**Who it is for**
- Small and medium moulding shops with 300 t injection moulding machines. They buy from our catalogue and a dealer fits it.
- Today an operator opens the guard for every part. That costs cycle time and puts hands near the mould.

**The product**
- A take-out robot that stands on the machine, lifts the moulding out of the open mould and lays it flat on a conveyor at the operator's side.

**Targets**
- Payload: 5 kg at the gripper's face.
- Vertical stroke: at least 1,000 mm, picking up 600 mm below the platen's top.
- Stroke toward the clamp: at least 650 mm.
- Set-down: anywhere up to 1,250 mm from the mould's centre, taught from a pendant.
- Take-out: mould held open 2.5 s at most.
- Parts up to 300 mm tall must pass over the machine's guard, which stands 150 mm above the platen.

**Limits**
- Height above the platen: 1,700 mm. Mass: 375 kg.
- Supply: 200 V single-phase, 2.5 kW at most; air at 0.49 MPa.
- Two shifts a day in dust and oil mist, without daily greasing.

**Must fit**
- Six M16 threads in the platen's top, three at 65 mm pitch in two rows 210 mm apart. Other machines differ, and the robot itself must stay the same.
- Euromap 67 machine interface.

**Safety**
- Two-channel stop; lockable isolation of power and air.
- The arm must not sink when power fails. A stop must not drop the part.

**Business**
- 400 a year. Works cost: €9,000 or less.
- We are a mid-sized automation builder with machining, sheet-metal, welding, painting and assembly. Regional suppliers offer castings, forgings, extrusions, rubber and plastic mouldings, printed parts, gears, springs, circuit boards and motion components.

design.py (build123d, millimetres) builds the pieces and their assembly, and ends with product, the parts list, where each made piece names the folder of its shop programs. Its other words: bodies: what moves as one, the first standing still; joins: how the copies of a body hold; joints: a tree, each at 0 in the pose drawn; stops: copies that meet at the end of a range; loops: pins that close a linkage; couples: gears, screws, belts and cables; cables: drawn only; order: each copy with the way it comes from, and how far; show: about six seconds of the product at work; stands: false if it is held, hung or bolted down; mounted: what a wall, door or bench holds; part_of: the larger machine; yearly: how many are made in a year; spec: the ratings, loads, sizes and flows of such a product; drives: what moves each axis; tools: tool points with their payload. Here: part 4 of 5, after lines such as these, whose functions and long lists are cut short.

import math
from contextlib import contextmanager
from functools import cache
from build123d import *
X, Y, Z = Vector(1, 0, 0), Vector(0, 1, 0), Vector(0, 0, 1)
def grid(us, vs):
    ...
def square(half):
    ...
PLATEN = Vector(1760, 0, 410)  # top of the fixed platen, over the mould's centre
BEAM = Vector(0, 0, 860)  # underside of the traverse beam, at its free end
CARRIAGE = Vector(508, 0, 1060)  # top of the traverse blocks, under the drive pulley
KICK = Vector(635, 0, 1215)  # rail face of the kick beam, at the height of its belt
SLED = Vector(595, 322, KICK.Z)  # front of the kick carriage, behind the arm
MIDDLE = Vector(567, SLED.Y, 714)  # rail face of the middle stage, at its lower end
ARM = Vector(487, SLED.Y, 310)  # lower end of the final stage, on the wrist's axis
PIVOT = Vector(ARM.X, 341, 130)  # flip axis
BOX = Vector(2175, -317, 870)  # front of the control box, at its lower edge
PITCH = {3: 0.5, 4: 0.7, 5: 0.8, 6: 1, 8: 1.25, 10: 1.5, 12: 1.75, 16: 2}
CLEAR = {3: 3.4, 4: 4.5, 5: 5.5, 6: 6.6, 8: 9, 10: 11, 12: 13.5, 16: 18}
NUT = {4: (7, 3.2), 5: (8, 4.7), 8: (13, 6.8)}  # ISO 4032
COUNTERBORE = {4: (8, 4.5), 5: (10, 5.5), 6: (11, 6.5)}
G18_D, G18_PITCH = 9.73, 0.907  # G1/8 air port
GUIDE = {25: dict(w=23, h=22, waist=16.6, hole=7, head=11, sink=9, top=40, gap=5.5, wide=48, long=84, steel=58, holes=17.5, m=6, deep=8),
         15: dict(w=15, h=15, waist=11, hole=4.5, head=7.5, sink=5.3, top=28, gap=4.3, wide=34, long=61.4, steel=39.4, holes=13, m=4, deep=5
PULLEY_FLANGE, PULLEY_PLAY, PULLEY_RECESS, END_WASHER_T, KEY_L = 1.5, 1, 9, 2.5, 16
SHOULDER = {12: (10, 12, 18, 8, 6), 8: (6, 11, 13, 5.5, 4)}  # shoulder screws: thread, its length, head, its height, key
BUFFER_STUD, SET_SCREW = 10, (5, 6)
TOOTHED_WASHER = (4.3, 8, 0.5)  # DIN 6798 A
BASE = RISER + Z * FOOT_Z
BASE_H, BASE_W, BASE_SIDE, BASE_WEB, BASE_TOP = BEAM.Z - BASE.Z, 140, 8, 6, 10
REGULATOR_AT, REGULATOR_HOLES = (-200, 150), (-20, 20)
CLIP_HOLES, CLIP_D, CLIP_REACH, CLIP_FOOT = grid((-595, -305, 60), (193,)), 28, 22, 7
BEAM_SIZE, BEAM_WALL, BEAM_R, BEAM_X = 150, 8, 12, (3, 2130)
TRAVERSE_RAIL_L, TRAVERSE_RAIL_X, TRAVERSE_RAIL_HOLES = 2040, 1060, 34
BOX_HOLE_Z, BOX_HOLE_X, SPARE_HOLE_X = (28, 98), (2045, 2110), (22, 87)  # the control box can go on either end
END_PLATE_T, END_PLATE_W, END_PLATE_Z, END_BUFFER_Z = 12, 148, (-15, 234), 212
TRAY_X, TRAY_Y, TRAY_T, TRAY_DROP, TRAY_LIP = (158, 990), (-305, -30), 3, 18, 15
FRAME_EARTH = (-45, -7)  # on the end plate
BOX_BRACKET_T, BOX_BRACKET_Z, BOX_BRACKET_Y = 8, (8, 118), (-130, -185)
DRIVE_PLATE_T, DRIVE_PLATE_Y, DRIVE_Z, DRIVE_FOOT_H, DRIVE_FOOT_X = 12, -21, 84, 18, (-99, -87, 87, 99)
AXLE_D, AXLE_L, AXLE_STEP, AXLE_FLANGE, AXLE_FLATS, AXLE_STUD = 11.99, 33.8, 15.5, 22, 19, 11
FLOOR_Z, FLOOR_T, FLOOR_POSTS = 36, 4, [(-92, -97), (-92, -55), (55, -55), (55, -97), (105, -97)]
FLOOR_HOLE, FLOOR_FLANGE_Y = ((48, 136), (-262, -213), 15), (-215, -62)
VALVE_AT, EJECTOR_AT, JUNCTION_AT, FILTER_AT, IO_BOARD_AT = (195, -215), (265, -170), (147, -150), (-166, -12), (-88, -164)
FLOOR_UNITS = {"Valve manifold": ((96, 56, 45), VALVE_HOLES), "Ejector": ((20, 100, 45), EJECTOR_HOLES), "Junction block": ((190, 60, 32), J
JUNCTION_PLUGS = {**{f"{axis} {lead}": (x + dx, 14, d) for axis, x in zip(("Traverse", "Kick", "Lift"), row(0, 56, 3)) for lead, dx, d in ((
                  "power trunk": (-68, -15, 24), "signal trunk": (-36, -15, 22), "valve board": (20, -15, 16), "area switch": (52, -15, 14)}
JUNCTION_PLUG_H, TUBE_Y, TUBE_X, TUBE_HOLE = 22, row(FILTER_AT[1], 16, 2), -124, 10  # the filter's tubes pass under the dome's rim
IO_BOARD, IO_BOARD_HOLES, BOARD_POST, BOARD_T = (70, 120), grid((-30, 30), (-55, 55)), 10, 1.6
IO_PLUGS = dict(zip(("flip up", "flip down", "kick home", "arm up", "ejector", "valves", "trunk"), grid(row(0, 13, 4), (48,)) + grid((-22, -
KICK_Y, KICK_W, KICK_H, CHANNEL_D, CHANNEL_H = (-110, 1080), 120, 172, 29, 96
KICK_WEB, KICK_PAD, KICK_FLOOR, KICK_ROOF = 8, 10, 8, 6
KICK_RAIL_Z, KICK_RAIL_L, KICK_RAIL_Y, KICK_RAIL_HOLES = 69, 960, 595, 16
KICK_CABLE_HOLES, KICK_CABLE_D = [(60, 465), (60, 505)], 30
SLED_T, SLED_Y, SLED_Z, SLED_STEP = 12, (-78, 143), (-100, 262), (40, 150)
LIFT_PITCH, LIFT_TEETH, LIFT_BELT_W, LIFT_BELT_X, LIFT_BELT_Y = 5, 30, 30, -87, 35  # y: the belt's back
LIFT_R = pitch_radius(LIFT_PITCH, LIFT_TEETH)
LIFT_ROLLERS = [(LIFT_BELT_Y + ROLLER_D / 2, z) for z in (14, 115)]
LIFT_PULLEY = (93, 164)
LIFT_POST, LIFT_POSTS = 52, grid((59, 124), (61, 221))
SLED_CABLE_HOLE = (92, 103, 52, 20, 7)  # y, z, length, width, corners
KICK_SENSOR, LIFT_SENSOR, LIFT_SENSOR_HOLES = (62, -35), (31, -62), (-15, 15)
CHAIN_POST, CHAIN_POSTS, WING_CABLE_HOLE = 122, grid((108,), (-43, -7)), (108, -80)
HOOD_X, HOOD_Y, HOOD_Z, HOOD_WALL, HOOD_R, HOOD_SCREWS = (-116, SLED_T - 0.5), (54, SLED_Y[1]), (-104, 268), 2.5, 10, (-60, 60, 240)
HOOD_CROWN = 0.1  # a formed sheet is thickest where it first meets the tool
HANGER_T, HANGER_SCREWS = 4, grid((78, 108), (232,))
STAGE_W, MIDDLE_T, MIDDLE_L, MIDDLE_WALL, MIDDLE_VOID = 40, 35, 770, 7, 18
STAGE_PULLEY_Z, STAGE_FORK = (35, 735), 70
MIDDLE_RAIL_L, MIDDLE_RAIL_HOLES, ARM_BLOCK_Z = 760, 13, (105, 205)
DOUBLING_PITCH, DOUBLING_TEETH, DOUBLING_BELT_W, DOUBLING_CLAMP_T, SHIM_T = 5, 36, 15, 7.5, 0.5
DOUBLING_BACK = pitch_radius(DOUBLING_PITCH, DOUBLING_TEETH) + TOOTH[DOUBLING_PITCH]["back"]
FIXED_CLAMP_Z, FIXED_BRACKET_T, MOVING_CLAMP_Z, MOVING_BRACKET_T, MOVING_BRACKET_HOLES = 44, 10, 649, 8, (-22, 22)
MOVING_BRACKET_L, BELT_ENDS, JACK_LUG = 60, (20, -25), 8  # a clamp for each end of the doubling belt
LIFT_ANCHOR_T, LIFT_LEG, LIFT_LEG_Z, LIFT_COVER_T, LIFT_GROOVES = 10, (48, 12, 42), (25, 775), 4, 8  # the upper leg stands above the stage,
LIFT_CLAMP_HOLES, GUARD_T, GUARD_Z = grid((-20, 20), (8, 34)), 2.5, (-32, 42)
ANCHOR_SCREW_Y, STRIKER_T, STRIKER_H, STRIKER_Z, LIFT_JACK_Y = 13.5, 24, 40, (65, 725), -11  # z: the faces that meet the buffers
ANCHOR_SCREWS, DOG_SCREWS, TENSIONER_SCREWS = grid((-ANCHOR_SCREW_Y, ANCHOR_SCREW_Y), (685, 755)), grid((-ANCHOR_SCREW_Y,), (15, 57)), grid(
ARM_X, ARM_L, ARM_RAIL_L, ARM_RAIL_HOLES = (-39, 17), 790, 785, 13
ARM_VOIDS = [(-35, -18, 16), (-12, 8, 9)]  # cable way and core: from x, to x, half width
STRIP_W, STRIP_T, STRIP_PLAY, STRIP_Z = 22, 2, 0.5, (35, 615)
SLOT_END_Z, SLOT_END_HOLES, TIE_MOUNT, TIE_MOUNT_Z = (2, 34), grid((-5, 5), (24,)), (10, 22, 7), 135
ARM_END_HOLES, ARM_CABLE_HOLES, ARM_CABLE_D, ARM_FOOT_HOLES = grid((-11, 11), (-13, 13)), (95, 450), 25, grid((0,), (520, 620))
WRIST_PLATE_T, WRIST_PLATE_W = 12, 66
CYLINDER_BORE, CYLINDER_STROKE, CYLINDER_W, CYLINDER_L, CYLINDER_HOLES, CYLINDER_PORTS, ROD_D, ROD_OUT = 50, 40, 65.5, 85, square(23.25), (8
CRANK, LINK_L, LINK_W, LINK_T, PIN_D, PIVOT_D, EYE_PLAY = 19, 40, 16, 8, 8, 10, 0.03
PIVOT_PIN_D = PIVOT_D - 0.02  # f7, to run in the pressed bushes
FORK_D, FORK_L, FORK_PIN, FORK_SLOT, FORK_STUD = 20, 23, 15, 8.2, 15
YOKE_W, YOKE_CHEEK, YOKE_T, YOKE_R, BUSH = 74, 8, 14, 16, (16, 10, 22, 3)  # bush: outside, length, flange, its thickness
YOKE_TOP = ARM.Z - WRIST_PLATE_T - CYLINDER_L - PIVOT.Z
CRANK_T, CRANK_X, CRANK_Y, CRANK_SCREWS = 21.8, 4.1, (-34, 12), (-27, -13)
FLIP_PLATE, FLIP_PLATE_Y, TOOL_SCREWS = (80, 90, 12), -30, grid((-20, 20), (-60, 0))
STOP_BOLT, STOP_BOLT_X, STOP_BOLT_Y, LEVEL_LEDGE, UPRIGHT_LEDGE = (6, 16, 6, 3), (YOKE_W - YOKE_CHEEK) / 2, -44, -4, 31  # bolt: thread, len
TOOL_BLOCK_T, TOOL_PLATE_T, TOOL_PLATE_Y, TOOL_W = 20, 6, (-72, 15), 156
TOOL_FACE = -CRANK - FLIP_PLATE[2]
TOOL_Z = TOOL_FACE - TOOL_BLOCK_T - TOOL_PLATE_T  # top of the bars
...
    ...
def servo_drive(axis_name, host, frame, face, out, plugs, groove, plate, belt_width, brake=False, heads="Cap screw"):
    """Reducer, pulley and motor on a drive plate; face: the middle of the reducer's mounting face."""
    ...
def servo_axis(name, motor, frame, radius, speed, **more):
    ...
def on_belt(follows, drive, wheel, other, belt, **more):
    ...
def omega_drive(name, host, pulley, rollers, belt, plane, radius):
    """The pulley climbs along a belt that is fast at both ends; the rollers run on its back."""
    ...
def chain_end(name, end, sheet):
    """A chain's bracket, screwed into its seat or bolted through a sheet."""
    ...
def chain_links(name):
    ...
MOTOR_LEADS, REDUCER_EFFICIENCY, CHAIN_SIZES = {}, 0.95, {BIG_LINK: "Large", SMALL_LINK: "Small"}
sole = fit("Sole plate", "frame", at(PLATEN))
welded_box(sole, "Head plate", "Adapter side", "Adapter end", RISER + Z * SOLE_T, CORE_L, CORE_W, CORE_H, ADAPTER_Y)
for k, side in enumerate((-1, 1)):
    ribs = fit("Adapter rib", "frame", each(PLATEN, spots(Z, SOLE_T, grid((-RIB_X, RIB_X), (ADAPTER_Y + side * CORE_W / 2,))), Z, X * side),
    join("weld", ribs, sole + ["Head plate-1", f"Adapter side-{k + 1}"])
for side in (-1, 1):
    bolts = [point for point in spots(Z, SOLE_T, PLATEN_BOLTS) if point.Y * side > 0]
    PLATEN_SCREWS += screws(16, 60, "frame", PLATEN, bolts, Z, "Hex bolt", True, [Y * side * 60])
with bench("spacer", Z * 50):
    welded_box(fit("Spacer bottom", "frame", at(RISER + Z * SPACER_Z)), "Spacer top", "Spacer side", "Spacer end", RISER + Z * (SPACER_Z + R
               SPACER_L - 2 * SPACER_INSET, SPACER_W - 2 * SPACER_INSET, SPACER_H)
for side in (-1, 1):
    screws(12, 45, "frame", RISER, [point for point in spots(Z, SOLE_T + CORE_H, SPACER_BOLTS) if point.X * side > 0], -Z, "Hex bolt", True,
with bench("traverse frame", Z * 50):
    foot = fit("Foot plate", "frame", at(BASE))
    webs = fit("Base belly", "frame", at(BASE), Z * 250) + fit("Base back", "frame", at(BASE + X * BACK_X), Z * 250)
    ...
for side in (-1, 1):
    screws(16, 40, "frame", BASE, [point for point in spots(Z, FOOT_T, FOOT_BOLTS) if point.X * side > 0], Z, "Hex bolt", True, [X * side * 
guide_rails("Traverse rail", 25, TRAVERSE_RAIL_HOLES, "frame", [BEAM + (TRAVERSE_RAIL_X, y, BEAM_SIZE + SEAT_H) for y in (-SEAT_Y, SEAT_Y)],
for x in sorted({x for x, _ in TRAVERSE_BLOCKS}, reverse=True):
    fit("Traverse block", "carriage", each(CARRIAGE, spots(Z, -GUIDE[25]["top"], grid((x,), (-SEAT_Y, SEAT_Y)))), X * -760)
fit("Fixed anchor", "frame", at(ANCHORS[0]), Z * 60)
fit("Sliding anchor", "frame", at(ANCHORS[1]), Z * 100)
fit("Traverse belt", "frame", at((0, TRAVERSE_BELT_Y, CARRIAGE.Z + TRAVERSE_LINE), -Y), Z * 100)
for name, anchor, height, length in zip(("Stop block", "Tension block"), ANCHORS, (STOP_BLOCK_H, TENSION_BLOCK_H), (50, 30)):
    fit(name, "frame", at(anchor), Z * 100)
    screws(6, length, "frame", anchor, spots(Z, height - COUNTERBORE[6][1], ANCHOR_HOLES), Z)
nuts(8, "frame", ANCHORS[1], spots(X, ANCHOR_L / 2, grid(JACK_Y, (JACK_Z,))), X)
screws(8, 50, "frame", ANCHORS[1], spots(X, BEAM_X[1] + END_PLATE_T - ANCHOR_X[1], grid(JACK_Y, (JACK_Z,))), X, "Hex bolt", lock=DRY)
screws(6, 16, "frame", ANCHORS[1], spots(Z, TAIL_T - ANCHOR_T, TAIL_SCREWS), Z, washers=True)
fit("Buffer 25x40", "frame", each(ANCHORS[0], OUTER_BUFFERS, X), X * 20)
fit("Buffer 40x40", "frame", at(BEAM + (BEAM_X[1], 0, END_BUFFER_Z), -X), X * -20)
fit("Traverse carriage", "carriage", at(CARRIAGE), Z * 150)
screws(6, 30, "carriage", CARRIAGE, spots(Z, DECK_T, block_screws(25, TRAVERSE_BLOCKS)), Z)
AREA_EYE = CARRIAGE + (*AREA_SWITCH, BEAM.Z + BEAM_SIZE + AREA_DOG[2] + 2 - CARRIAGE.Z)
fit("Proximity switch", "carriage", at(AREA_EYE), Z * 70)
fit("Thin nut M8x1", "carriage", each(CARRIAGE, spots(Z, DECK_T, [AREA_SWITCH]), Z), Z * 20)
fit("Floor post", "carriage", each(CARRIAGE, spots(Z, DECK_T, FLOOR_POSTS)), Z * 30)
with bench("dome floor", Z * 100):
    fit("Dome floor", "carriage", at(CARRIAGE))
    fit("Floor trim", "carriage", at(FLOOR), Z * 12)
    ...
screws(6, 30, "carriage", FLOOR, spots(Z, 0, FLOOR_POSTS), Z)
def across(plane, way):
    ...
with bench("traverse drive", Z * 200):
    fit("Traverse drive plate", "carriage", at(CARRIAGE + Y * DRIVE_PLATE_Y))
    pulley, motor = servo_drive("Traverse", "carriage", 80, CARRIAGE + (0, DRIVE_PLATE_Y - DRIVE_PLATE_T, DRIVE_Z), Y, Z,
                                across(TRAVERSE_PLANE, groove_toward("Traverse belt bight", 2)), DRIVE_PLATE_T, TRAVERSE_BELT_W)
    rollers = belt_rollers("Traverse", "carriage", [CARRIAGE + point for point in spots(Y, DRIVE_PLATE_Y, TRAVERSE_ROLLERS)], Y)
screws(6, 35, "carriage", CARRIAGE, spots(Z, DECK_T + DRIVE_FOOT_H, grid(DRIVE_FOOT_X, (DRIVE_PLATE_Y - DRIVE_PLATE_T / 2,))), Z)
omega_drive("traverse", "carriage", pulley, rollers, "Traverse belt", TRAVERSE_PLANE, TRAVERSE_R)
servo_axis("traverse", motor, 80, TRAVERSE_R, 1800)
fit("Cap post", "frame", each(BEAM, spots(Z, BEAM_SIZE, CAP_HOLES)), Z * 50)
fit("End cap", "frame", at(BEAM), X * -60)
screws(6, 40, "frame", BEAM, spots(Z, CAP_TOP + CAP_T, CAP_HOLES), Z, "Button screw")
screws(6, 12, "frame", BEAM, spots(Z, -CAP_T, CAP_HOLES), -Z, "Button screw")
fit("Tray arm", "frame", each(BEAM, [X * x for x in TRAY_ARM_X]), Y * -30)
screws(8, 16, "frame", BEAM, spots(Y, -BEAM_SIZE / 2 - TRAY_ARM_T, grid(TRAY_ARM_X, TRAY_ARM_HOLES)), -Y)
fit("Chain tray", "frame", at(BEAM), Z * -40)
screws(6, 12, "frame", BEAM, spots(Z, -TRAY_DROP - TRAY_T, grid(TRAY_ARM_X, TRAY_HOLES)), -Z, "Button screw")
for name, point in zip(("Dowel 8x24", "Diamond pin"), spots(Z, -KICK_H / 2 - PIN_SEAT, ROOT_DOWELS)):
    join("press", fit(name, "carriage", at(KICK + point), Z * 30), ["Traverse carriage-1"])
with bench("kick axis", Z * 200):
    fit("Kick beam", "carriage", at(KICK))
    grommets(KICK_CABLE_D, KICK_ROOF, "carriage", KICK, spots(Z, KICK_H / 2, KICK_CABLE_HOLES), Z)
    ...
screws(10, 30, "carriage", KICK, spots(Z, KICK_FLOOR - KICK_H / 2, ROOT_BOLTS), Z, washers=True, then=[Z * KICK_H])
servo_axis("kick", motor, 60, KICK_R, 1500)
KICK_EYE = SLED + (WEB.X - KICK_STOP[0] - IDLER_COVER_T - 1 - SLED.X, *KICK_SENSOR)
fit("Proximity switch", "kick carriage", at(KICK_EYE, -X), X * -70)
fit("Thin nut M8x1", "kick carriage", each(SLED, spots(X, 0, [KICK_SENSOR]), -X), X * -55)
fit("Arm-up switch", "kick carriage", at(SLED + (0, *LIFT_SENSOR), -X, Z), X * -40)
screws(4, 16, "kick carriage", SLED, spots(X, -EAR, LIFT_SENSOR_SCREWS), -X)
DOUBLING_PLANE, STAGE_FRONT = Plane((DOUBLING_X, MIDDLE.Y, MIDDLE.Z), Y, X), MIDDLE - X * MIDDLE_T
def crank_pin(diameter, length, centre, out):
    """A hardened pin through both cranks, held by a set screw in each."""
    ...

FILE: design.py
with bench("arm", Z * -1000):
    fit("Middle stage", "middle stage", at(MIDDLE))
    stage_pulleys = []
    for k, z in enumerate(STAGE_PULLEY_Z):
        face, body, way = MIDDLE + (MIDDLE_WALL + SHIM_T - MIDDLE_T, 0, z), f"doubling pulley {k + 1}", Z * (2 * k - 1) * 80
        with bench(body, way):
            stage_pulleys += wheel_on_bearings("Doubling pulley", body, "middle stage", "608", face, X, (0, 13), across(DOUBLING_PLANE, groove_toward("Doubling belt", k)))
        fit("Shim", "middle stage", each(face, [X * -SHIM_T, X * pulley_width(DOUBLING_BELT_W)], X), way)
        join("press", fit("Dowel 8x35", "middle stage", at(MIDDLE + (-MIDDLE_T, 0, z), X), X * 40), ["Middle stage-1"])
    belt = thread_in(place("Doubling belt", "middle stage", DOUBLING_PLANE.location))[0]
    guide_rails("Middle rail", 15, MIDDLE_RAIL_HOLES, "middle stage", [MIDDLE + Z * MIDDLE_L / 2], X, Z, 16)
    fit("Arm block", "middle stage", each(MIDDLE, spots(X, -MIDDLE_T - GUIDE[15]["top"], grid((0,), ARM_BLOCK_Z)), X, Z), X * -40)
    screws(4, 35, "middle stage", MIDDLE, spots(X, -COUNTERBORE[4][1], ARM_BLOCK_SCREWS), X)
    fit("Lift dog", "middle stage", at(STAGE_FRONT), X * -40)
    screws(6, 10, "middle stage", STAGE_FRONT, spots(X, COUNTERBORE[6][1] - LIFT_ANCHOR_T, DOG_SCREWS[:1]), -X)
    fit("Lift tensioner", "middle stage", at(STAGE_FRONT), X * -40)
    screws(6, 16, "middle stage", STAGE_FRONT, spots(X, -LIFT_ANCHOR_T, DOG_SCREWS[1:] + TENSIONER_SCREWS), -X)
    screws(5, 16, "middle stage", STAGE_FRONT, [(-LIFT_ANCHOR_T / 2, LIFT_JACK_Y, DOG_FOOT - 16)], -Z, "Set screw")
    with bench("final stage", Z * -800):
        stage = fit("Final stage", "arm", at(ARM))
        guide_rails("Arm rail", 15, ARM_RAIL_HOLES, "arm", [ARM + (ARM_X[1], 0, ARM_L / 2)], X, Z, 20)
        for side in (-1, 1):
            join("glue", fit("Slot cover", "arm", at(ARM + (0, side * (STAGE_W - STRIP_T) / 2, STRIP_Z[0])), Y * side * 20), stage)
            fit("Slot end", "arm", at(ARM + Y * side * (STAGE_W - STRIP_T) / 2), Y * side * 20)
            screws(3, 8, "arm", ARM, spots(Y, side * STAGE_W / 2, SLOT_END_HOLES), Y * side, "Button screw")
        fit("Tie mount", "arm", at(ARM + (ARM_X[0], 0, TIE_MOUNT_Z), -X), X * -20)
        screws(4, 8, "arm", ARM, [(ARM_X[0] - 3, 0, TIE_MOUNT_Z)], -X, "Button screw", lock=PATCHED)
        grommets(ARM_CABLE_D, ARM_VOIDS[0][0] - ARM_X[0], "arm", ARM, spots(X, ARM_X[0], grid((0,), ARM_CABLE_HOLES)), -X)
        fit("Wrist plate", "arm", at(ARM), Z * -30)
        screws(5, 20, "arm", ARM, spots(Z, COUNTERBORE[5][1] - WRIST_PLATE_T, ARM_END_HOLES), -Z)
        CYLINDER = ARM - Z * (WRIST_PLATE_T + CYLINDER_L)
        REEDS = [CYLINDER + (x, (REED[1] - CYLINDER_W) / 2, z) for x, z in zip((-6, 6), REED_Z)]
        barrel, rod = place("Cylinder barrel", "arm", at(CYLINDER)), place("Cylinder rod", "piston", at(CYLINDER))
        step(barrel + rod + place("Reed switch", "arm", each(Vector(), REEDS)), Z * -40)
        fit("Speed controller", "arm", each(CYLINDER, spots(X, -CYLINDER_W / 2, grid((0,), CYLINDER_PORTS)), -X, -Y), X * -20)
        yoke = fit("Wrist yoke", "arm", at(PIVOT), Z * -30)
        screws(6, 110, "arm", PIVOT, spots(Z, YOKE_TOP - YOKE_T, shifted(CYLINDER_HOLES, (0, -CRANK))), -Z)
        for side in (-1, 1):
            join("press", fit("Pivot bush", "arm", at(PIVOT + X * side * (YOKE_W / 2 - YOKE_CHEEK), X * -side), X * side * -12, Z * -40), yoke)
        CRANK_PIN = PIVOT + (0, -CRANK, CRANK)
        ROD_PIN = CRANK_PIN + Z * LINK_L
        with bench("flip head", Z * -130):
            fit("Rod fork", "piston", at(ROD_PIN + Z * FORK_PIN, -Z))
            fit("Flip link", "flip link", at(CRANK_PIN + Z * LINK_L / 2, X, Z), Z * -30)
            fit("Shoulder screw 8x20", "piston", at(ROD_PIN - X * FORK_D / 2, X), X * 35)
            fit("Lock nut M6", "piston", at(ROD_PIN - X * FORK_D / 2, -X), X * -15)
            with bench("cranks", Z * -60):
                fit("Flip plate", "tool", at(PIVOT + Z * TOOL_FACE))
                fit("Flip crank", "tool", each(PIVOT, [X * CRANK_X, X * (-CRANK_X - CRANK_T)]), Z * 20)
                screws(6, 16, "tool", PIVOT, spots(Z, TOOL_FACE + COUNTERBORE[6][1], CRANK_SCREW_HOLES), -Z)
                for seat, out, ledge in ((Vector(STOP_BOLT_X, STOP_BOLT_Y, -CRANK), Z, LEVEL_LEDGE), (Vector(STOP_BOLT_X, FLIP_PLATE_FRONT, -CRANK - FLIP_PLATE[2] / 2), Y, UPRIGHT_LEDGE)):
                    fit("Thin nut M6", "tool", at(PIVOT + seat, out, Y if out is Z else X), out * 12)
                    fit("Stop bolt", "tool", at(PIVOT + seat + out * (ledge - sum(STOP_BOLT[2:]) - seat.dot(out)), out, Y if out is Z else X), out * 20)
            crank_pin(PIN_D, 50, CRANK_PIN, -Y)
        crank_pin(PIVOT_PIN_D, 70, PIVOT, Y)
    clamp = ARM + (DOUBLING_X - ARM.X, -DOUBLING_BACK, MOVING_CLAMP_Z)
    moving_clamp = fit("Doubling clamp", "arm", each(clamp, [Z * end for end in BELT_ENDS], -Y, Z), Y * 2.3, X * 60)
    fit("Moving bracket", "arm", at(ARM + Z * MOVING_CLAMP_Z), Y * -40)
    screws(6, 30, "arm", ARM, [(-2, -DOUBLING_BACK - MOVING_BRACKET_T, MOVING_CLAMP_Z + z) for z in MOVING_BRACKET_HOLES], -Y)
    screws(4, 16, "arm", clamp, [(x, -MOVING_BRACKET_T, end + z) for end in BELT_ENDS for z, x in clamp_screws(DOUBLING_BELT_W)], -Y)
    screws(4, 12, "arm", clamp, [(x, -MOVING_BRACKET_T / 2, BELT_ENDS[0] + z + 2 + 12) for z, x in clamp_screws(DOUBLING_BELT_W)[2:]], Z, "Set screw")
fit("Lift anchor", "middle stage", at(STAGE_FRONT), X * -130)
for length, pattern in ((20, ANCHOR_SCREWS[::2]), (16, ANCHOR_SCREWS[1::2])):
    screws(6, length, "middle stage", STAGE_FRONT, spots(X, -LIFT_ANCHOR_T, pattern), -X)

clamp = SLED + (DOUBLING_X - SLED.X, DOUBLING_BACK, FIXED_CLAMP_Z)
fixed_clamp = fit("Doubling clamp", "kick carriage", at(clamp, Y, Z), Y * -2.3, X * -140)
screws(4, 12, "kick carriage", clamp, [(x, FIXED_BRACKET_T - COUNTERBORE[4][1], z) for z, x in clamp_screws(DOUBLING_BELT_W)], Y)
on_belt("doubling pulley 2", "lift", stage_pulleys[1], fixed_clamp[0], belt, ratio=-math.degrees(1 / DOUBLING_R))
on_belt("telescope", "doubling pulley 2", moving_clamp[0], stage_pulleys[1], belt, ratio=-math.radians(DOUBLING_R))
on_belt("doubling pulley 1", "telescope", stage_pulleys[0], moving_clamp[1], belt, ratio=-math.degrees(1 / DOUBLING_R))
joint("piston", "slide", "arm", "piston", ROD_PIN, -Z, (0, 2 * CRANK))
joint("flip link", "hinge", "piston", "flip link", ROD_PIN, X)
LOOPS.append({"between": ["flip link", "tool"], "at": placed(CRANK_PIN), "axis": placed(X)})
FLIP_TORQUE = round(0.49 * math.pi / 4 * (CYLINDER_BORE ** 2 - ROD_D ** 2) * CRANK / 1000 * 0.9, 1)  # at 0.49 MPa on the rod's side, less a tenth for seals and pins
DRIVES.append({"joint": "flip", "by": barrel + rod, "rated": FLIP_TORQUE, "peak": FLIP_TORQUE, "speed": 150})

# Lift belt and drive
LIFT_PLANE, LIFT_FACE = Plane(SLED + X * LIFT_BELT_X, Y, X), SLED - X * LIFT_POST
fit("Lift belt", "middle stage", at((SLED.X + LIFT_BELT_X, SLED.Y + LIFT_LINE, MIDDLE.Z), X), Y * 10, X * -120)
for z in LIFT_LEG_Z:
    cover = STAGE_FRONT + (-LIFT_LEG[0] / 2, LIFT_BELT_Y, z)
    fit("Anchor cover", "middle stage", at(cover), Y * 30)
    guarded = z == LIFT_LEG_Z[0]
    if guarded:
        fit("Guard", "middle stage", at(cover + Y * LIFT_COVER_T), Y * 40)
    screws(4, 12, "middle stage", cover, spots(Y, LIFT_COVER_T + GUARD_T * guarded, LIFT_CLAMP_HOLES), Y, "Button screw")
fit("Lift post", "kick carriage", each(SLED, spots(X, 0, LIFT_POSTS), -X), X * -80)
fit("Lift drive plate", "kick carriage", at(LIFT_FACE), Y * 150)
screws(6, 75, "kick carriage", LIFT_FACE, spots(X, -DRIVE_PLATE_T, LIFT_POSTS), -X)
pulley, motor = servo_drive("Lift", "kick carriage", 80, LIFT_FACE + (0, *LIFT_PULLEY), -X, -Y, across(LIFT_PLANE, groove_toward("Lift belt bight", 2)), DRIVE_PLATE_T, LIFT_BELT_W, True, "Button screw")
rollers = belt_rollers("Lift", "kick carriage", [LIFT_FACE + point for point in spots(X, -DRIVE_PLATE_T, LIFT_ROLLERS)], -X)
omega_drive("lift", "kick carriage", pulley, rollers, "Lift belt", LIFT_PLANE, LIFT_R)
servo_axis("lift", motor, 80, LIFT_R, 1500, brake=True)

# Hood, chain brackets and chains
fit("Fixed wing", "kick carriage", at(SLED), X * -40)
grommets(WING_CABLE_D, WING_T, "kick carriage", SLED, spots(X, -CHAIN_POST - WING_T, [WING_CABLE_HOLE]), -X)
screws(5, 12, "kick carriage", SLED, spots(X, -CHAIN_POST - WING_T, CHAIN_POSTS), -X, "Button screw")
fit("Hood", "kick carriage", at(SLED), Y * 110)
screws(4, 10, "kick carriage", SLED, spots(Y, HOOD_Y[1] + HOOD_WALL + HOOD_CROWN, grid((SLED_T / 2,), HOOD_SCREWS)), Y, "Button screw", lock=PATCHED)
fit("Moving wing", "arm", at(ARM), X * -40)
screws(4, 8, "arm", ARM, spots(X, ARM_X[0] - WING_T, ARM_FOOT_HOLES), -X, "Button screw")
with bench("kick chain arm", Z * 60):
    fit("Kick chain arm", "kick carriage", at(SLED))
    chain_end("Kick chain", -1, HANGER_T)
screws(5, 12, "kick carriage", SLED, spots(X, SLED_T + HANGER_T, HANGER_SCREWS), X)
for chain, end, sheet in (("Traverse chain", 0, TRAY_T), ("Traverse chain", -1, 0), ("Kick chain", 0, 0), ("Lift chain", 0, WING_T), ("Lift chain", -1, WING_T)):
    chain_end(chain, end, sheet)
for chain in CHAINS:
    chain_links(chain)

# Control box
INSIDE, CHASSIS, BOX_FLOOR = BOX + X * BOX_T, BOX + X * (CHASSIS_X + CHASSIS_T), BOX + Z * (BOX_FLOOR_Z + BOX_T)
LID, BOX_SIDE, EARTH_LUGS = BOX + X * BOX_D, BOX + Y * BOX_W / 2, {}


def toothed_washer(seat, out, *then):
    fit("Toothed washer", "frame", at(seat, out), out * 14, *then)
    return seat + out * TOOTHED_WASHER[2]


def earth_lug(name, seat, out, way, *then):
    fit("Earth lug", "frame", at(seat, out, way), out * 14, *then)
    EARTH_LUGS[name] = (Plane(seat, way, out).from_local_coords(LUG_END), way)
    return seat + out * LUG_T


def earth_stud(seat, out, lugs, under_head=None, head_path=(), nut_path=()):
    """A screw with a toothed washer on each side of the sheet's bare pad and a nut of its own; then each lead's lug under a further nut."""
    head = toothed_washer(seat - out * BOX_T, -out, *head_path)
    if under_head:
        head = earth_lug(under_head, head, -out, X, *head_path)
    screws(4, 8 + 4 * len(lugs), "frame", head, [Vector()], -out, then=head_path, lock=DRY)
    seat = toothed_washer(seat, out, *nut_path)
    for name, way in [*lugs.items(), (None, None)]:
        fit("Nut M4", "frame", at(seat, out), out * 14, *nut_path)
        if name:
            seat = earth_lug(name, seat + out * NUT[4][1], out, way, *nut_path)


def rectangular_socket(name, point, out, nut_path=()):
    bolts = [at(point, out) * Pos(x, 0, 0) for x in about(0, 2 * RECTANGULAR[name]["screws"])]
    fit(f"{name} socket", "frame", at(point, out), out * 30)
    screws(4, 12, "frame", out * 4, [bolt.position for bolt in bolts], out)
    nuts(4, "frame", out * -BOX_T, [bolt.position for bolt in bolts], -out, *nut_path)
    fit(f"{name} plug", "frame", at(point, out), out * 30)


def round_socket(name, point, out, cord, *nut_path):
    fit(f"{name} socket", "frame", at(point, out, cord), out * 30)
    fit(f"{name} socket nut", "frame", at(point - out * BOX_T, -out), out * -18, *nut_path)
    fit(f"{name} plug", "frame", at(point, out, cord), out * 20)


seat = earth_lug("end plate", toothed_washer(BEAM + (BEAM_X[1] + END_PLATE_T, *FRAME_EARTH), X), X, -Y)
screws(4, 10, "frame", seat, [Vector()], X, lock=DRY)
fit("Box bracket", "frame", at(BEAM + X * BOX_HOLE_X[1]), Y * -40)
screws(8, 16, "frame", BEAM, spots(Y, -BEAM_SIZE / 2 - BOX_BRACKET_T, grid(BOX_HOLE_X, BOX_HOLE_Z)), -Y)
TRUNK, PENDANT = [BOX + (0, *point) for point in (TRUNK_SOCKET, PENDANT_SOCKET)]
MACHINE, MAINS, SWITCH = [BOX_SIDE + point for point in spots(Y, 0, (MACHINE_SOCKET, MAINS_SOCKET, MAIN_SWITCH_AT))]
with bench("control box", X * 120):
    shell, roof = fit("Box shell", "frame", at(BOX)), BOX + Z * (BOX_H - BOX_T)
    join("weld", shell, fit("Box floor", "frame", at(BOX + Z * BOX_FLOOR_Z), Z * -30) + fit("Box doubler", "frame", at(INSIDE), Z * BOX_H)
         + fit("Chassis", "frame", at(BOX + X * CHASSIS_X), Z * BOX_H) + fit("Box roof", "frame", at(roof), Z * 30))
    join("press", fit("Clinch stud M4x8", "frame", each(roof + X * BOX_D, spots(Z, 0, LID_PINS)), Z * -12, X * 30), ["Box roof-1"])
    for side in (-1, 1):
        seats = [point for point in spots(X, BOX_D - BOX_T, LID_SCREWS) if point.Y * side > 0]
        join("press", fit("Clinch nut M4", "frame", each(BOX, seats, -X), X * -6, Y * side * -30, X * 30), shell)
    for y, z in sorted(CHASSIS_SCREWS, key=lambda point: -point[1]):
        fit("Box spacer", "frame", at(INSIDE + (0, y, z), X), Z * (CHASSIS_Z[0] - 15 - z), X * BOX_D)
        screws(4, 25, "frame", BOX, [(0, y, z)], -X, "Button screw")
    rectangular_socket("Trunk", TRUNK, -X)
    rectangular_socket("Machine", MACHINE, Y)
    round_socket("Pendant", PENDANT, -X, Y, X * 40, Y * 25 + Z * 20, X * 260)
    round_socket("Mains", MAINS, Y, -Z, Y * -40, X * 100)
    switch = fit("Main switch body", "frame", at(SWITCH, Y), Y * -40, X * 100)
    knob = step(place("Main switch plate", "frame", at(SWITCH, Y)) + place("Main switch knob", "main switch", at(SWITCH, Y)), Y * 20)[1:]
    screws(4, 12, "frame", SWITCH, spots(Y, SWITCH_SEAT, MAIN_SWITCH_HOLES), Y, "Button screw", lock=DRY)
    earth_stud(BOX_FLOOR + EARTH_STUDS["frame"] - Z * BOX_T, -Z, {"frame, outside": Y}, "frame, inside", head_path=[Z * 6, X * BOX_D])
    fit("Fan", "frame", at(BOX_FLOOR + FAN_AT), Z * 5, X * 200)
    fit("Braking resistor", "frame", at(BOX_FLOOR + RESISTOR_AT), Z * 30, X * 200)
    screws(4, 35, "frame", BOX, spots(Z, BOX_FLOOR_Z, shifted(FAN_HOLES, FAN_AT)), -Z)
    nuts(4, "frame", BOX_FLOOR, spots(Z, FAN[1], shifted(FAN_HOLES, FAN_AT)), Z, Z * 35, X * 220)
    earth_stud(BOX_FLOOR + EARTH_STUDS["mains"], Z, {"mains": Y, "bar": -Y}, nut_path=[Z * 20, X * 100])
    screws(4, 10, "frame", BOX_FLOOR, spots(Z, 3, shifted(RESISTOR_HOLES, RESISTOR_AT)), Z, then=[Z * 40, X * 200])
    nuts(4, "frame", BOX, spots(Z, BOX_FLOOR_Z, shifted(RESISTOR_HOLES, RESISTOR_AT)), -Z)
    for name, (_, seats) in UNITS.items():
        for y, z in seats:
            fit(name, "frame", at(CHASSIS + (0, y, z), X), X * 35, Y * -math.copysign(25, y) * (abs(y) > 176) + X, X * BOX_D)
    screws(4, 8, "frame", CHASSIS, spots(X, 3, UNIT_SCREWS), X)
    CONTROLLER = CHASSIS + (BOARD_POST, *MAIN_BOARD_AT)
    fit("Standoff", "frame", each(CONTROLLER, spots(X, -BOARD_POST, MAIN_BOARD_HOLES), X), X * BOX_D)
    fit("Controller board", "frame", at(CONTROLLER, X), X * BOX_D)
    screws(3, 6, "frame", CONTROLLER, spots(X, BOARD_T, MAIN_BOARD_HOLES), X, "Button screw")
    with bench("lid", Z * 8, X * 50):
        fit("Box lid", "frame", at(LID))
        earth_stud(LID + (0, *LID_EARTH), -X, {"lid": -Z})
    screws(4, 8, "frame", LID, spots(X, BOX_T, LID_SCREWS), X, "Button screw", lock=PATCHED)
joint("main switch", "hinge", "frame", "main switch", SWITCH, Y, (0, 90), holds_by=switch + knob)
screws(8, 20, "frame", BOX, spots(X, -BOX_BRACKET_T, BOX_BOLTS), -X)
PENDANT_LEAD = PLATEN + (305, -130, 20)  # where the lead enters the pendant, which lies on the platen beside the riser
fit("Pendant", "frame", at(PENDANT_LEAD, -Y, Z), Z * 60)

# Air supply, cable clips, dome and tool
BASE_REAR = BASE - Y * BASE_W / 2
REGULATOR = Plane(BASE_REAR + spots(Y, 0, [REGULATOR_AT])[0], X, -Y)
fit("Filter regulator", "frame", REGULATOR.location, Y * -40)
screws(5, 12, "frame", REGULATOR.origin, spots(Y, -3, grid(REGULATOR_HOLES, (0,))), -Y)
fit("Cable clip", "frame", each(BASE_REAR, spots(Y, 0, CLIP_HOLES), -Y, Z), Y * -40)
screws(5, 16, "frame", BASE_REAR, spots(Y, -CLIP_FOOT, CLIP_HOLES), -Y, "Button screw")
with bench("dome", Z * 260):
    join("glue", fit("Dome", "carriage", at(CARRIAGE)), fit("Dome panel", "carriage", at(CARRIAGE), Y * 30))
for point, out in dome_screws(0):
    screws(4, 8, "carriage", CARRIAGE, [point], out, "Button screw", lock=PATCHED)
BARS = PIVOT + Z * TOOL_Z
STEMS = [BARS + point for point in spots(Z, -BAR_H, grid((-BAR_X, BAR_X), CUP_Y))]
MANIFOLD = BARS + (0, TIE_Y[0], TOOL_PLATE_T)
with bench("tool", Z * -40):
    fit("Tool plate", "tool", at(BARS))
    fit("Tool bar", "tool", each(BARS, [X * -BAR_X, X * BAR_X]), Z * -20)
    fit("Tool tie", "tool", each(BARS, [Y * y for y in TIE_Y]), Z * 20)
    screws(5, 16, "tool", BARS, spots(Z, TOOL_PLATE_T, grid((-BAR_X, BAR_X), BAR_SCREWS + TIE_Y)), Z)
    fit("Vacuum distributor", "tool", at(MANIFOLD), Z * 30)
    screws(4, 12, "tool", MANIFOLD, spots(Z, EAR, grid(MANIFOLD_HOLES, (0,))), Z)
    fit("Cup stem", "tool", each(Vector(), STEMS), Z * -30)
    for stem in STEMS:
        fit("Cup elbow", "tool", at(stem + Z * (BAR_H + 1), Z, X * math.copysign(1, PIVOT.X - stem.X)), Z * 20)
        step(place("Cup fitting", "tool", at(stem - Z * STEM_L)) + place("Suction cup", "tool", at(stem - Z * STEM_L)), Z * -20)
    fit("Tool block", "tool", at(PIVOT + Z * TOOL_FACE), Z * 30)
screws(6, 35, "tool", BARS, spots(Z, 0, TOOL_SCREWS), -Z)


# ---- Cables and tubes ----
CABLES = []


def on(body, *stops):
    return [[body, placed(Vector(point)), placed(Vector(way).normalized())] for point, way in stops]


def cable(diameter, finish, *parts):
    CABLES.append({"d": diameter, "finish": finish, "through": [stop for part in parts for stop in part]})


def in_chain(name, rise, side):
    """A lane through both ends and every link of a chain."""
    chain, planes = CHAINS[name], chain_planes(name)
    stops = [(chain["fixed"], planes[0], -CHAIN_END_L)] + [(f"{name.lower()} {k + 1}", plane, chain["size"][0] / 2) for k, plane in enumerate(planes[:-1])]
    return [on(body, (plane.from_local_coords((along, rise, side)), plane.x_dir))[0] for body, plane, along in stops + [(chain["moving"], planes[-1], CHAIN_END_L)]]


def under_dome(*stops):
    return on("carriage", *[(CARRIAGE + point, way) for point, way in stops])


def junction(plug):
    return unit_top("Junction block", JUNCTION_AT, *JUNCTION_PLUGS[plug][:2]) + Z * JUNCTION_PLUG_H


def unit_top(name, point, x=0, y=0):
    return Vector(*point, FLOOR_Z + FLOOR_T + FLOOR_UNITS[name][0][2]) + (x, y, 0)


def valve_board(plug):
    return Vector(*IO_BOARD_AT, FLOOR_Z + FLOOR_T + BOARD_POST + BOARD_T) + IO_PLUGS[plug]


def to_kick_carriage(hole, across_hole, rise, side):
    """Into the open root of the kick beam, up through its roof and along the kick chain."""
    x, y = KICK_CABLE_HOLES[hole]
    lane, roof = KICK + (x + 12 + side, 0, 10 - rise + 14 * hole), KICK + (x + across_hole[0], y + across_hole[1], KICK_H / 2 - KICK_ROOF / 2)
    return on("carriage", (lane + Y * (KICK_Y[0] + 5), Y), (lane + Y * (y - 130), Y), (roof, (0, 0.6, 1))) + in_chain("Kick chain", rise, side)


def into_hood(lane):
    """From the kick chain round the lift motor, and through the carriage's window."""
    y, z = SLED_CABLE_HOLE[:2]
    return on("kick carriage", *[(SLED + point, way) for point, way in (((85 + lane, -12, 185), -Z), ((52, 45 + lane, z + 4), (-0.5, 1, -0.2)), ((SLED_T / 2, y + lane, z), -X))])


def to_wrist(lane, u, v, rise, side):
    """Down inside the hood, along the lift chain and down the final stage's cable way."""
    y, z = WING_CABLE_HOLE
    wall, way = ARM_X[0] + 2, sum(ARM_VOIDS[0][:2]) / 2
    return (on("kick carriage", (SLED + (-30 + u, SLED_CABLE_HOLE[0] + lane / 2 - 4, 50), -Z), (SLED + (-32 + u, 88 + lane / 2, -35), -Z), (SLED + (HOOD_X[0] - 2, y + u, z + v), -X),
               (SLED + (-165, y + 4 + u, z - 18 + v), -X)) + in_chain("Lift chain", rise, side)
            + on("arm", (ARM + (wall, u, ARM_CABLE_HOLES[1] + v), (1, 0, -0.7)), (ARM + (way + v, 2 * u, ARM_CABLE_HOLES[1] - 50), -Z),
                 (ARM + (way + v, 2 * u, ARM_CABLE_HOLES[0] + 50), -Z), (ARM + (wall, u, ARM_CABLE_HOLES[0] - v), (-1, 0, -0.7))))


BLACK, GREY, ORANGE, TUBE, EARTH = "black rubber", "dark grey plastic", "orange plastic", "#e9e6d2 plastic", "green plastic"
HOLE_Y, HOLE_X = sum(FLOOR_HOLE[1]) / 2, sum(FLOOR_HOLE[0]) / 2
for trunk, diameter, gland, in_clip, lane, end in zip(("power trunk", "signal trunk"), (14, 12), TRUNK_GLANDS[::-1], (-6.5, 7.5), (-16, 2), (-14, 12)):
    clips, start = [(BASE_REAR + (x, -CLIP_D / 2 - CLIP_FOOT, z + CLIP_REACH + in_clip), -X) for x, z in CLIP_HOLES[::-1]], (at(TRUNK, -X) * Pos(gland + X * GLAND_L)).position
    cable(diameter, BLACK, on("frame", (start, Y), (Vector(BOX.X - 105, -130, start.Z - 26), (-1, 0.6, -0.3)), *clips), in_chain("Traverse chain", 0, lane),
          under_dome(((HOLE_X + end, HOLE_Y, FLOOR_Z), (0.5, 0, 1)), ((HOLE_X + end + 6, -206, 150), Y), (junction(trunk), -Z)))
INLET, OUTLET = (REGULATOR.from_local_coords((x, *REGULATOR_AXIS[1:])) for x in REGULATOR_PORTS)
cable(8, BLACK, on("frame", (INLET + (-102, 0, -300), Z), (INLET + (-62, 0, -40), (0.5, 0, 1)), (INLET, X)))  # shop air
cable(8, BLACK, on("frame", (OUTLET, X), (OUTLET + (45, 0, 45), Z), *[(BASE_REAR + (x, -CLIP_D - CLIP_FOOT + 5, z + CLIP_REACH + 1), -X) for x, z in CLIP_HOLES[1::-1]]), in_chain("Traverse chain", 0, 20),
      under_dome(((HOLE_X + 30, HOLE_Y - 12, FLOOR_Z), (0.5, 0, 1)), ((145, -238, 112), X), (unit_top("Valve manifold", VALVE_AT, -22, -12), -Z)))
cable(8, GREY, on("frame", (PENDANT + (-PLUG_END[2], PLUG_END[0], 0), Y), (BOX + (-40, -60, -5), (0, 1, -0.4)), (BOX + (-30, 130, -45), (0.2, 1, -0.1)), (BOX + (20, 205, -130), -Z), (PENDANT_LEAD, Y)))  # to the hand-held pendant; drawn short
for diameter, gland in ((14, (at(MACHINE, Y) * Pos(MACHINE_GLAND + Y * GLAND_L)).position), (11, MAINS + (0, PLUG_END[2], -PLUG_END[0]))):  # to the moulding machine, and the mains
    cable(diameter, GREY, on("frame", (gland, -Z), (Vector(gland.X, gland.Y, BOX.Z - 440), -Z)))
for name, rise in (("Traverse", 22), ("Kick", 28)):
    for plug, lead, diameter, finish in zip(MOTOR_LEADS[name], ("motor", "encoder"), (7, 6), (ORANGE, GREY)):
        start = junction(f"{name} {lead}")
        top = (plug - CARRIAGE + start) / 2
        cable(diameter, finish, under_dome((start, Z), ((top.X, top.Y, plug.Z - CARRIAGE.Z + rise), (plug.X - CARRIAGE.X - top.X, plug.Y - top.Y, 0))), on("carriage", (plug, -Z)))
for plug, lead, diameter, finish, side in zip(MOTOR_LEADS["Lift"], ("motor", "encoder"), (8, 6), (ORANGE, GREY), (-3, -11)):
    cable(diameter, finish, under_dome((junction("Lift " + lead), Z), (junction("Lift " + lead) + (0, -8, 45), Z)), to_kick_carriage(1, (side + 4, 0), -5, side),
          on("kick carriage", (Vector((plug.X + KICK.X + 60) / 2, plug.Y - 45, plug.Z + 36), -Z), (plug, Y)))
cable(6, TUBE, under_dome((unit_top("Valve manifold", VALVE_AT, 26, -5), Z), ((245, -205, 112), (1, 1, 0)), (unit_top("Ejector", EJECTOR_AT, 0, -20), -Z)))


def to_filter(y):
    """Down through a grommet in the floor, under the dome's rim and up into the filter."""
    return [((TUBE_X, y, FLOOR_Z + 14), -Z), ((TUBE_X, y, FLOOR_Z), -Z), (((TUBE_X + FILTER_AT[0]) / 2, y, FLOOR_Z - 20), -X), ((FILTER_AT[0], y, FLOOR_Z + FLOOR_T), Z)]


cable(6, TUBE, under_dome((unit_top("Ejector", EJECTOR_AT, 0, 10), Z), ((150, -185, 172), -X), ((-60, -150, 165), (-1, 0.3, -0.3)), ((-112, -60, 110), (-0.3, 1, -0.7)), *to_filter(TUBE_Y[0])))
PORTS = [CYLINDER + (-CYLINDER_W / 2 - ELBOWS[6]["axis"], -ELBOWS[6]["reach"], z) for z in CYLINDER_PORTS]
DISTRIBUTOR = MANIFOLD + Z * DISTRIBUTOR_SIZE[2]
for x, port, lane, u, side in zip((-8, 8), PORTS, (-16, -8), (-4, 4), (-10, -3)):  # flip down and flip up
    cable(6, TUBE, under_dome((unit_top("Valve manifold", VALVE_AT, x, 15), Z)), to_kick_carriage(0, (u, -4), 5, side), into_hood(lane), to_wrist(lane, u, -4, 5, side),
          on("arm", (port + (-46 + 3 * u, -34, 44), (0, -0.3, -1)), (port, Y)))
cable(6, TUBE, under_dome(*[(point, -way) for point, way in to_filter(TUBE_Y[1])[::-1]], ((-105, -50, 122), (0.3, -1, 0.8)), ((-55, -135, 178), (1, -0.3, 0.2)), ((150, -160, 182), X)), to_kick_carriage(0, (-4, 4), 5, 4), into_hood(0), to_wrist(0, -4, 4, 5, 4),
      on("arm", (ARM + (-148, -18, -95), -Z)), on("tool", (PIVOT + (-72, -52, -28), (1, -0.8, -0.1)), (DISTRIBUTOR + (-18, 24, 30), (1, -1, 0)), (DISTRIBUTOR, -Z)))
for stem in STEMS:
    side, ahead = math.copysign(1, stem.X - PIVOT.X), math.copysign(1, stem.Y - MANIFOLD.Y)
    cable(4, TUBE, on("tool", (MANIFOLD + (side * 10, ahead * DISTRIBUTOR_SIZE[1] / 2, 14), Y * ahead), (stem + (-side * ELBOWS[4]["reach"], 0, BAR_H + 1 + ELBOWS[4]["axis"]), X * side)))
for k, reed in enumerate(REEDS):
    cable(3, GREY, under_dome((valve_board(("flip up", "flip down")[k]), Z), ((10, -165 + 4 * k, 150), X), ((150, -170, 136 + 4 * k), X)), to_kick_carriage(0, (3 + 3 * k, 5 - 2 * k), 5, 10 + 4 * k),
          into_hood(7 + 4 * k), to_wrist(7 + 4 * k, 2.5 + 3 * k, 4, 5, 10 + 4 * k), on("arm", (ARM + (-48, -26 - 4 * k, 45), -Z), (reed + (-8, -16, 45), -Z), (reed + (0, -1, REED[2] / 2), (0, 1, -1))))
ARM_UP_LEAD = SLED + (-ARM_UP_SIZE[2] / 2, LIFT_SENSOR[0] + ARM_UP_SIZE[1] / 2, LIFT_SENSOR[1])
for k, (end, way, before) in enumerate(((KICK_EYE - X * PROXIMITY_L, X, (-16, 14, 12)), (ARM_UP_LEAD, -Y, (-2, 32, 16)))):
    cable(3, GREY, under_dome((valve_board(("kick home", "arm up")[k]), Z), ((10, -175 - 4 * k, 156), X), ((150, -178, 128 - 4 * k), X)), to_kick_carriage(1, (7, 4 * k - 2), -5, 5 + 4 * k), into_hood(15 + 4 * k),
          on("kick carriage", (SLED + (-40, 100 + 4 * k, 45), -Z), (end + before, (0, -1, -1)), (end, way)))
cable(3, GREY, under_dome((AREA_EYE - CARRIAGE + Z * PROXIMITY_L, Z), ((108, 0, 58), -Y), ((114, -105, 75), (0.2, -1, 0.4)), ((150, -150, 118), X), (junction("area switch"), -Z)))
for diameter, start, end in ((7, junction("valve board"), valve_board("trunk")), (5, unit_top("Valve manifold", VALVE_AT, -25, 12), valve_board("valves")), (4, unit_top("Ejector", EJECTOR_AT, 0, 28), valve_board("ejector"))):
    cable(diameter, GREY, under_dome((start, Z), ((95, -200 + diameter * 3, 150 + diameter * 3), -X), ((-45, -200 + diameter * 2, 135 + diameter * 3), (-1, 0, -0.4)), (end, -Z)))


def front(name, k=0, y=0, z=0):
    """A terminal on the front of a unit in the box."""
    (_, _, depth), seats = UNITS[name]
    return CHASSIS + (depth, seats[k][0] + y, seats[k][1] + z), X


def wire(diameter, finish, start, end, depth=235):
    """A lead in the box, looped in front of the units between two terminals."""
    (a, a_out), (b, b_out) = start, end
    along = Vector(0, b.Y - a.Y, b.Z - a.Z)
    rises = [[(Vector(BOX.X + depth - 30, point.Y, point.Z), X * sign)] if out is X and point.X < BOX.X + depth - 80 else [] for point, out, sign in ((a, a_out, 1), (b, b_out, -1))]
    cable(diameter, finish, on("frame", (a, a_out), *rises[0], (Vector(BOX.X + depth, (a.Y + b.Y) / 2, (a.Z + b.Z) / 2), along), *rises[1], (b, -b_out)))


FROM_PENDANT, FROM_MAINS, FROM_MACHINE = (PENDANT + X * 16, X), (MAINS - Y * 16, -Y), (MACHINE - Y * 14, -Y)
AMPLIFIERS = [("Servo drive 750 W", 0), ("Servo drive 750 W", 1), ("Servo drive 400 W", 0)]


def controller(plug):
    return CONTROLLER + (BOARD_T, *MAIN_PLUGS[plug]), X


def trunk_pin(y):
    return BOX + (14, TRUNK_SOCKET[0] + y, TRUNK_SOCKET[1] + 8), X


def box_lead(diameter, finish, start, end, *between):
    cable(diameter, finish, on("frame", start, *[(BOX + point, way) for point, way in between], (end[0], -end[1])))


def earth_bar(y):
    return front("Terminal block", y=y, z=-22)


SWITCH_BACK = SWITCH - Y * (BOX_T + MAIN_SWITCH[1])
box_lead(9, BLACK, FROM_MAINS, (SWITCH_BACK - Z * 10, -Y), ((235, 165, 76), Z))
box_lead(9, BLACK, (SWITCH_BACK + Z * 10, -Y), front("Breaker", z=-15), ((262, 60, 85), -Y), ((235, -130, 85), (-1, -1, 0)))
box_lead(3, EARTH, FROM_MAINS, EARTH_LUGS["mains"])
box_lead(3, EARTH, EARTH_LUGS["bar"], earth_bar(-20), ((205, 70, 60), (-1, 0, 0.6)))
box_lead(3, EARTH, earth_bar(0), EARTH_LUGS["lid"], ((200, 40, 55), (1, -1, 0)), ((215, -130, 45), (0.3, -1, 0)), ((255, -120, 35), (0.3, 1, 0)))  # slack enough to lay the lid aside
box_lead(3, EARTH, earth_bar(20), EARTH_LUGS["frame, inside"], ((100, 150, 50), (0, 1, -1)))
box_lead(3, EARTH, EARTH_LUGS["frame, outside"], EARTH_LUGS["end plate"], ((15, 222, -14), (-1, 0.5, -0.5)))
wire(6, BLACK, front("Breaker", z=18), front("Noise filter", z=18), 135)
wire(6, BLACK, front("Noise filter", z=-15), front("Contactor", 0, z=-15), 140)
wire(6, BLACK, front("Contactor", 0, z=5), front("Contactor", 1, z=5), 135)
wire(6, BLACK, front("Contactor", 1, z=-15), front("Terminal block", y=-20), 145)
wire(5, BLACK, front("Noise filter", y=-18), front("Power supply", z=-45), 170)
wire(4, GREY, front("Power supply", z=30), controller("supply"), 165)
for k, (name, copy) in enumerate(AMPLIFIERS):
    wire(6, BLACK, front("Terminal block", y=20 - 10 * k, z=12), front(name, copy, z=-20), 262)
    wire(7, ORANGE, front(name, copy, z=-60), trunk_pin(24 - 9 * k), 240)
    wire(5, GREY, front(name, copy, y=10, z=15), trunk_pin(-4 - 6 * k), 250)
    wire(5, GREY, front(name, copy, z=55), controller(f"drive {k + 1}"), 232 + 8 * k)
wire(7, GREY, controller("trunk"), trunk_pin(-24), 150)
for k in range(2):
    wire(3, GREY, controller(f"contactor {k + 1}"), front("Contactor", k, z=24), 130)
    wire(3, GREY, front("Contactor", k, y=14, z=24), front("Safety relay", k, z=22), 175)  # mirror contacts
    box_lead(5, GREY, FROM_MACHINE, front("Safety relay", k, z=-20), ((135, 172, 52), (1, -0.4, 0.2)), ((178, 160 + 10 * k, 68), Z))  # the machine's stop and guard, two channels each
wire(4, GREY, front("Safety relay", 0, y=6, z=10), front("Safety relay", 1, y=-6, z=10), 165)
wire(6, GREY, front("Safety relay", 1), controller("safety"), 255)
wire(6, GREY, FROM_PENDANT, front("Safety relay", 0, y=-5, z=-6), 245)
wire(5, GREY, FROM_PENDANT, controller("pendant"), 205)
wire(3, GREY, front("Servo drive 750 W", 1, y=-14, z=40), controller("brake"), 225)
for k, plug in enumerate(("machine in", "machine out")):
    box_lead(6, GREY, FROM_MACHINE, controller(plug), ((135, 165, 56), (0.6, -1, 0.1)), ((205 + 8 * k, 60, 100), (0, -1, 0.6)), ((150, MAIN_BOARD_AT[0] + MAIN_PLUGS[plug][0], 183), -X))
for side, finish in ((-1, "red plastic"), (1, BLACK)):
    wire(1.5, finish, (BOX_FLOOR + (*FAN_AT, FAN[1]) + (38, 2 * side - 20, 0), Z), (controller("fan")[0] + Y * 1.25 * side, X), 225)
    wire(3, BLACK, (BOX_FLOOR + (*RESISTOR_AT, RESISTOR_SIZE[2]) + Y * 4 * side, Z), front("Servo drive 750 W", 1, y=2 * side - 18, z=-42), 228)


# ---- The cycle: into the mould, take the part, out to the conveyor ----
def cycle(*moves):
    """Each move (joint, to, seconds) in strides of one chain link, with the chain that goes with it."""
    chains = {"traverse": ("Traverse chain", -1), "kick": ("Kick chain", 1), "lift": ("Lift chain", 2)}
    now, show = {"traverse": 0, "kick": 0, "lift": 0}, []
    for name, goal, seconds in moves:
        if name not in chains:
            show.append({"move": {name: goal}, "seconds": seconds})
            continue
        chain, gearing = chains[name]
        start, stride = now[name], 2 * CHAINS[chain]["size"][0] / abs(gearing)
        values = [stride * k for k in range(math.floor(min(start, goal) / stride) + 1, math.ceil(max(start, goal) / stride))][::1 if goal > start else -1] + [goal]
        for before, value in zip([start] + values, values):
            bends = [bend - rest for bend, rest in zip(chain_angles(chain, value * gearing), chain_angles(chain, 0))]
            show.append({"move": {name: value, **{f"{chain.lower()} {n + 1}": bends[n] for n in range(1, len(bends) - 2)}}, "seconds": seconds * (value - before) / (goal - start), "steady": True})
        now[name] = goal
    return show


SHOW = cycle(("flip", 90, 0.6), ("lift", 378, 0.6), ("traverse", PLATEN.X - ARM.X, 1), ("lift", -84, 0.6), ("kick", 420, 0.5), ("kick", 168, 0.4), ("lift", 378, 0.6),
             ("traverse", 0, 1), ("lift", 0, 0.5), ("flip", 0, 0.6))

# ---- Materials and finishes of the made pieces ----
STEEL, SHEET, PLATE, SECTION, LIGHT_SHEET = "mild steel S235", "steel DC01", "aluminium 6061-T6", "aluminium 6063-T6", "aluminium 5052-H32"
WHITE, LIGHT_GREY, ZINC, BRIGHT = "#e8e8e2 paint", "#c4c6c3 paint", "zinc steel", "aluminium"

MADE = [(STEEL, LIGHT_GREY, "Sole plate, Adapter side, Adapter end, Adapter rib, Head plate, Spacer bottom, Spacer top, Spacer side, Spacer end, Chain tray"),
        (STEEL, WHITE, "Foot plate, Base front, Base rear, Base belly, Base back, Base top, Traverse beam, Rail seat, Area dog, End plate, Tray arm, Box bracket, Box doubler, Chassis"),
        (SHEET, WHITE, "End cap, Idler cover, Guard, Box shell, Box roof, Box floor, Box lid"),
        (STEEL, "#3a3c3e paint", "Dome floor, Kick chain arm"), (SHEET, "black paint", "Fixed wing, Moving wing"),
        ("aluminium A356", LIGHT_GREY, "Traverse carriage"), ("ABS", "#efefec plastic", "Dome, Dome panel, Hood"), (LIGHT_SHEET, "black paint", "Slot cover"), (LIGHT_SHEET, BRIGHT, "Slot end"),
        (SECTION, BRIGHT, "Kick beam, Final stage, Tool bar"),
        (PLATE, BRIGHT, "Fixed anchor, Sliding anchor, Stop block, Traverse drive plate, Belt roller, Chain hanger, Cap post, Floor post, Tip plate, Kick drive plate, "
                        "Kick post, Kick stop, Kick carriage, Kick clamp, Kick clamp cover, Doubling clamp, Fixed bracket, Lift drive plate, Lift post, Lift stop, Chain post, "
                        "Middle stage, Lift anchor, Lift dog, Lift tensioner, Anchor cover, Moving bracket, Wrist plate, Wrist yoke, Flip crank, Flip plate, Tool block, Tool plate, Tool tie, Cup stem"),
        ("steel C45", "blackened steel", "Tension block, Idler plate, Rod fork"), ("alloy steel 42CrMo4", "ground steel", "Roller axle"), ("phosphor bronze", "bronze", "Flip link"),
        ("FR4", "green plastic", "Controller board, Valve board")]
PIECES = {name: {"folder": name.lower().replace(" ", "_"), "material": material, "finish": finish} for material, finish, names in MADE for name in names.split(", ")}


def thread(size, start, end, male=False, pitch=None):
    return {"male": male, "d": size, "pitch": pitch or PITCH[size], "from": list(start), "to": list(end)}


def tapped_in(pattern, size, top, bottom):
    return [thread(size, (*point, top), (*point, bottom)) for point in pattern]


def bought(name, sold_as, material, finish, grams, threads=(), **more):
    PIECES[name] = {"bought": sold_as, "material": material, "finish": finish, "grams": round(grams, 1), **({"threads": list(threads)} if threads else {}), **more}


PIECES["Rod fork"]["threads"] = [thread(10, (0, 0, 0), (0, 0, -FORK_STUD), True)]
PIECES["Roller axle"]["threads"] = [thread(10, (0, 0, 0), (0, 0, -AXLE_STUD), True)] + tapped_in([(0, 0)], 5, AXLE_L, AXLE_L - 12)
PIECES["Cup stem"]["threads"] = [thread(10, (0, 0, 0), (0, 0, BAR_H + 1), True), thread(G18_D, (0, 0, -STEM_L), (0, 0, 9 - STEM_L), pitch=G18_PITCH)] + tapped_in([(0, 0)], 5, BAR_H + 1, BAR_H - 6)
PIECES["Tool bar"]["threads"] = tapped_in(grid((0,), CUP_Y), 10, 0, -BAR_H) + tapped_in(grid((0,), BAR_SCREWS + TIE_Y), 5, 0, -BAR_H)

# ---- What is bought ----
for name in PLACES:
    kind, _, size = name.partition(",")[0].rpartition(" ")
    if kind in SCREW_STANDARD:
        PIECES[name] = {"bought": f"{SCREW_STANDARD[kind]} {size}"}
    elif kind == "Spacer sleeve":
        bought(name, "ground bearing spacer, bore x length " + size, "steel", "steel", math.prod(map(int, size.split("x"))) / 20)
    elif kind == "Hardened pin":
        diameter, length = map(int, size.split("x"))
        sold_as = f"hardened and ground shaft {diameter} f7 x {length}, steel" if diameter == PIVOT_D else f"hardened dowel pin {diameter} m6 x {length}, steel, ISO 8734"
        bought(name, sold_as, "steel", "ground steel", diameter ** 2 * length / 162)
    elif kind == "Grommet":
        hole, panel = size.split("x")
        bought(name, f"rubber grommet for a {hole} mm hole, {hole} x {GROMMET_BORE[int(hole)]}, {panel} mm panel", "rubber", BLACK, int(hole) / 10)
    elif name.startswith("Bearing"):
        PIECES[name] = {"bought": "BEARING " + name.split()[1]}
PIECES["Hex bolt M16x60" + LOCKED]["hosted"] = True
PIECES["Clinch nut M4"], PIECES["Clinch stud M4x8"] = {"bought": "CLINCH M4"}, {"bought": "STUD M4x8"}
for diameter, length, grams in ((12, 30, 47), (8, 20, 15)):
    size, threaded = SHOULDER[diameter][:2]
    bought(f"Shoulder screw {diameter}x{length}", f"shoulder screw {diameter} x {length}, M{size} x {threaded}, 12.9", "alloy steel 12.9", "blackened steel", grams, [thread(size, (0, 0, 0), (0, 0, -threaded), True)])
for diameter, height, size, grams in ((25, 40, 6, 32), (30, 30, 8, 42), (40, 40, 8, 85)):
    bought(f"Buffer {diameter}x{height}", f"urethane buffer {diameter} x {height}, steel stud M{size} x {BUFFER_STUD}", "urethane on steel", "black plastic", grams, [thread(size, (0, 0, 0), (0, 0, -BUFFER_STUD), True)])
bought("Stop bolt", "stop bolt M6 x 16, hexagon head with urethane pad", "steel", ZINC, 6, [thread(STOP_BOLT[0], (0, 0, 0), (0, 0, -STOP_BOLT[1]), True)])
bought("Toothed washer", "serrated lock washer 4.3, DIN 6798 A", "spring steel", ZINC, 0.2)
bought("Box spacer", "plain spacer for M4, 8 x 20", "aluminium", BRIGHT, 2)
bought("Diamond pin", "diamond locating pin, head 8 x 8, shank 10 p6 x 16, hardened and ground", "steel", "steel", 11)
bought("Axle washer", f"shaft end washer 15 x {CLEAR[5]} x {END_WASHER_T}", "steel", ZINC, 3)
bought("Shim", "shim ring 8 x 12 x 0.5", "steel", "steel", 0.3)
bought("Standoff", "brass board post M3, 10 high, with stud", "brass", "brass", 2.2, [thread(3, (0, 0, 0), (0, 0, -6), True)] + tapped_in([(0, 0)], 3, BOARD_POST, BOARD_POST - 6))
bought("Pivot bush", "flanged sintered bush 10 x 16 x 10, flange 22 x 3", "sintered bronze", "bronze", 11.6)
for rail, runner, size, length, load, grams_a_mm, grams in (("Traverse rail", "Traverse block", 25, TRAVERSE_RAIL_L, 26.5, 3.2, 510), ("Kick rail", "Kick block", 15, KICK_RAIL_L, 11.4, 1.45, 180),
                                                            ("Middle rail", "Lift block", 15, MIDDLE_RAIL_L, 11.4, 1.45, 180), ("Arm rail", "Arm block", 15, ARM_RAIL_L, 11.4, 1.45, 180)):
    sold_as, guide = f"profile rail and carriage {size}, standard, {length} long, {load} kN", GUIDE[size]
    bought(rail, sold_as, "bearing steel", "ground steel", length * grams_a_mm)
    bought(runner, sold_as, "bearing steel", "ground steel", grams, tapped_in(square(guide["holes"]), guide["m"], guide["top"], guide["top"] - guide["deep"]))
for name, sold_as, finish, grams in (("Traverse belt", "timing belt HTD 5M, 30 wide, open, 2230 long, high-flex steel cords", BLACK, 270), ("Kick belt", "timing belt HTD 5M, 25 wide, 2310 long", BLACK, 230),
                                     ("Lift belt", "timing belt HTD 5M, 30 wide, open, 1055 long, high-flex steel cords", "#5a4030 plastic", 125), ("Doubling belt", "timing belt HTD 5M, 15 wide, open, 1575 long, steel cords", BLACK, 95)):
    bought(name, sold_as, "rubber", finish, grams, flexible=True)
    if name + " bight" in PLACES:
        bought(name + " bight", sold_as, "rubber", finish, 50, flexible=True)
for name, sold_as, grams in (("Traverse pulley", "5M, 36 teeth, 30 mm belt, bore 20, keyway", 530), ("Kick pulley", "5M, 30 teeth, 25 mm belt, bore 14, keyway", 330), ("Lift pulley", "5M, 30 teeth, 30 mm belt, bore 20, keyway", 330)):
    bought(name, "timing pulley HTD " + sold_as, "steel C45", "blackened steel", grams)
for name, sold_as, grams in (("Kick idler", "5M, 30 teeth, 25 mm belt, idler for two 6901", 95), ("Doubling pulley", "5M, 36 teeth, 15 mm belt, idler for two 608", 105)):
    bought(name, "timing pulley HTD " + sold_as, "aluminium 6061", BRIGHT, grams)
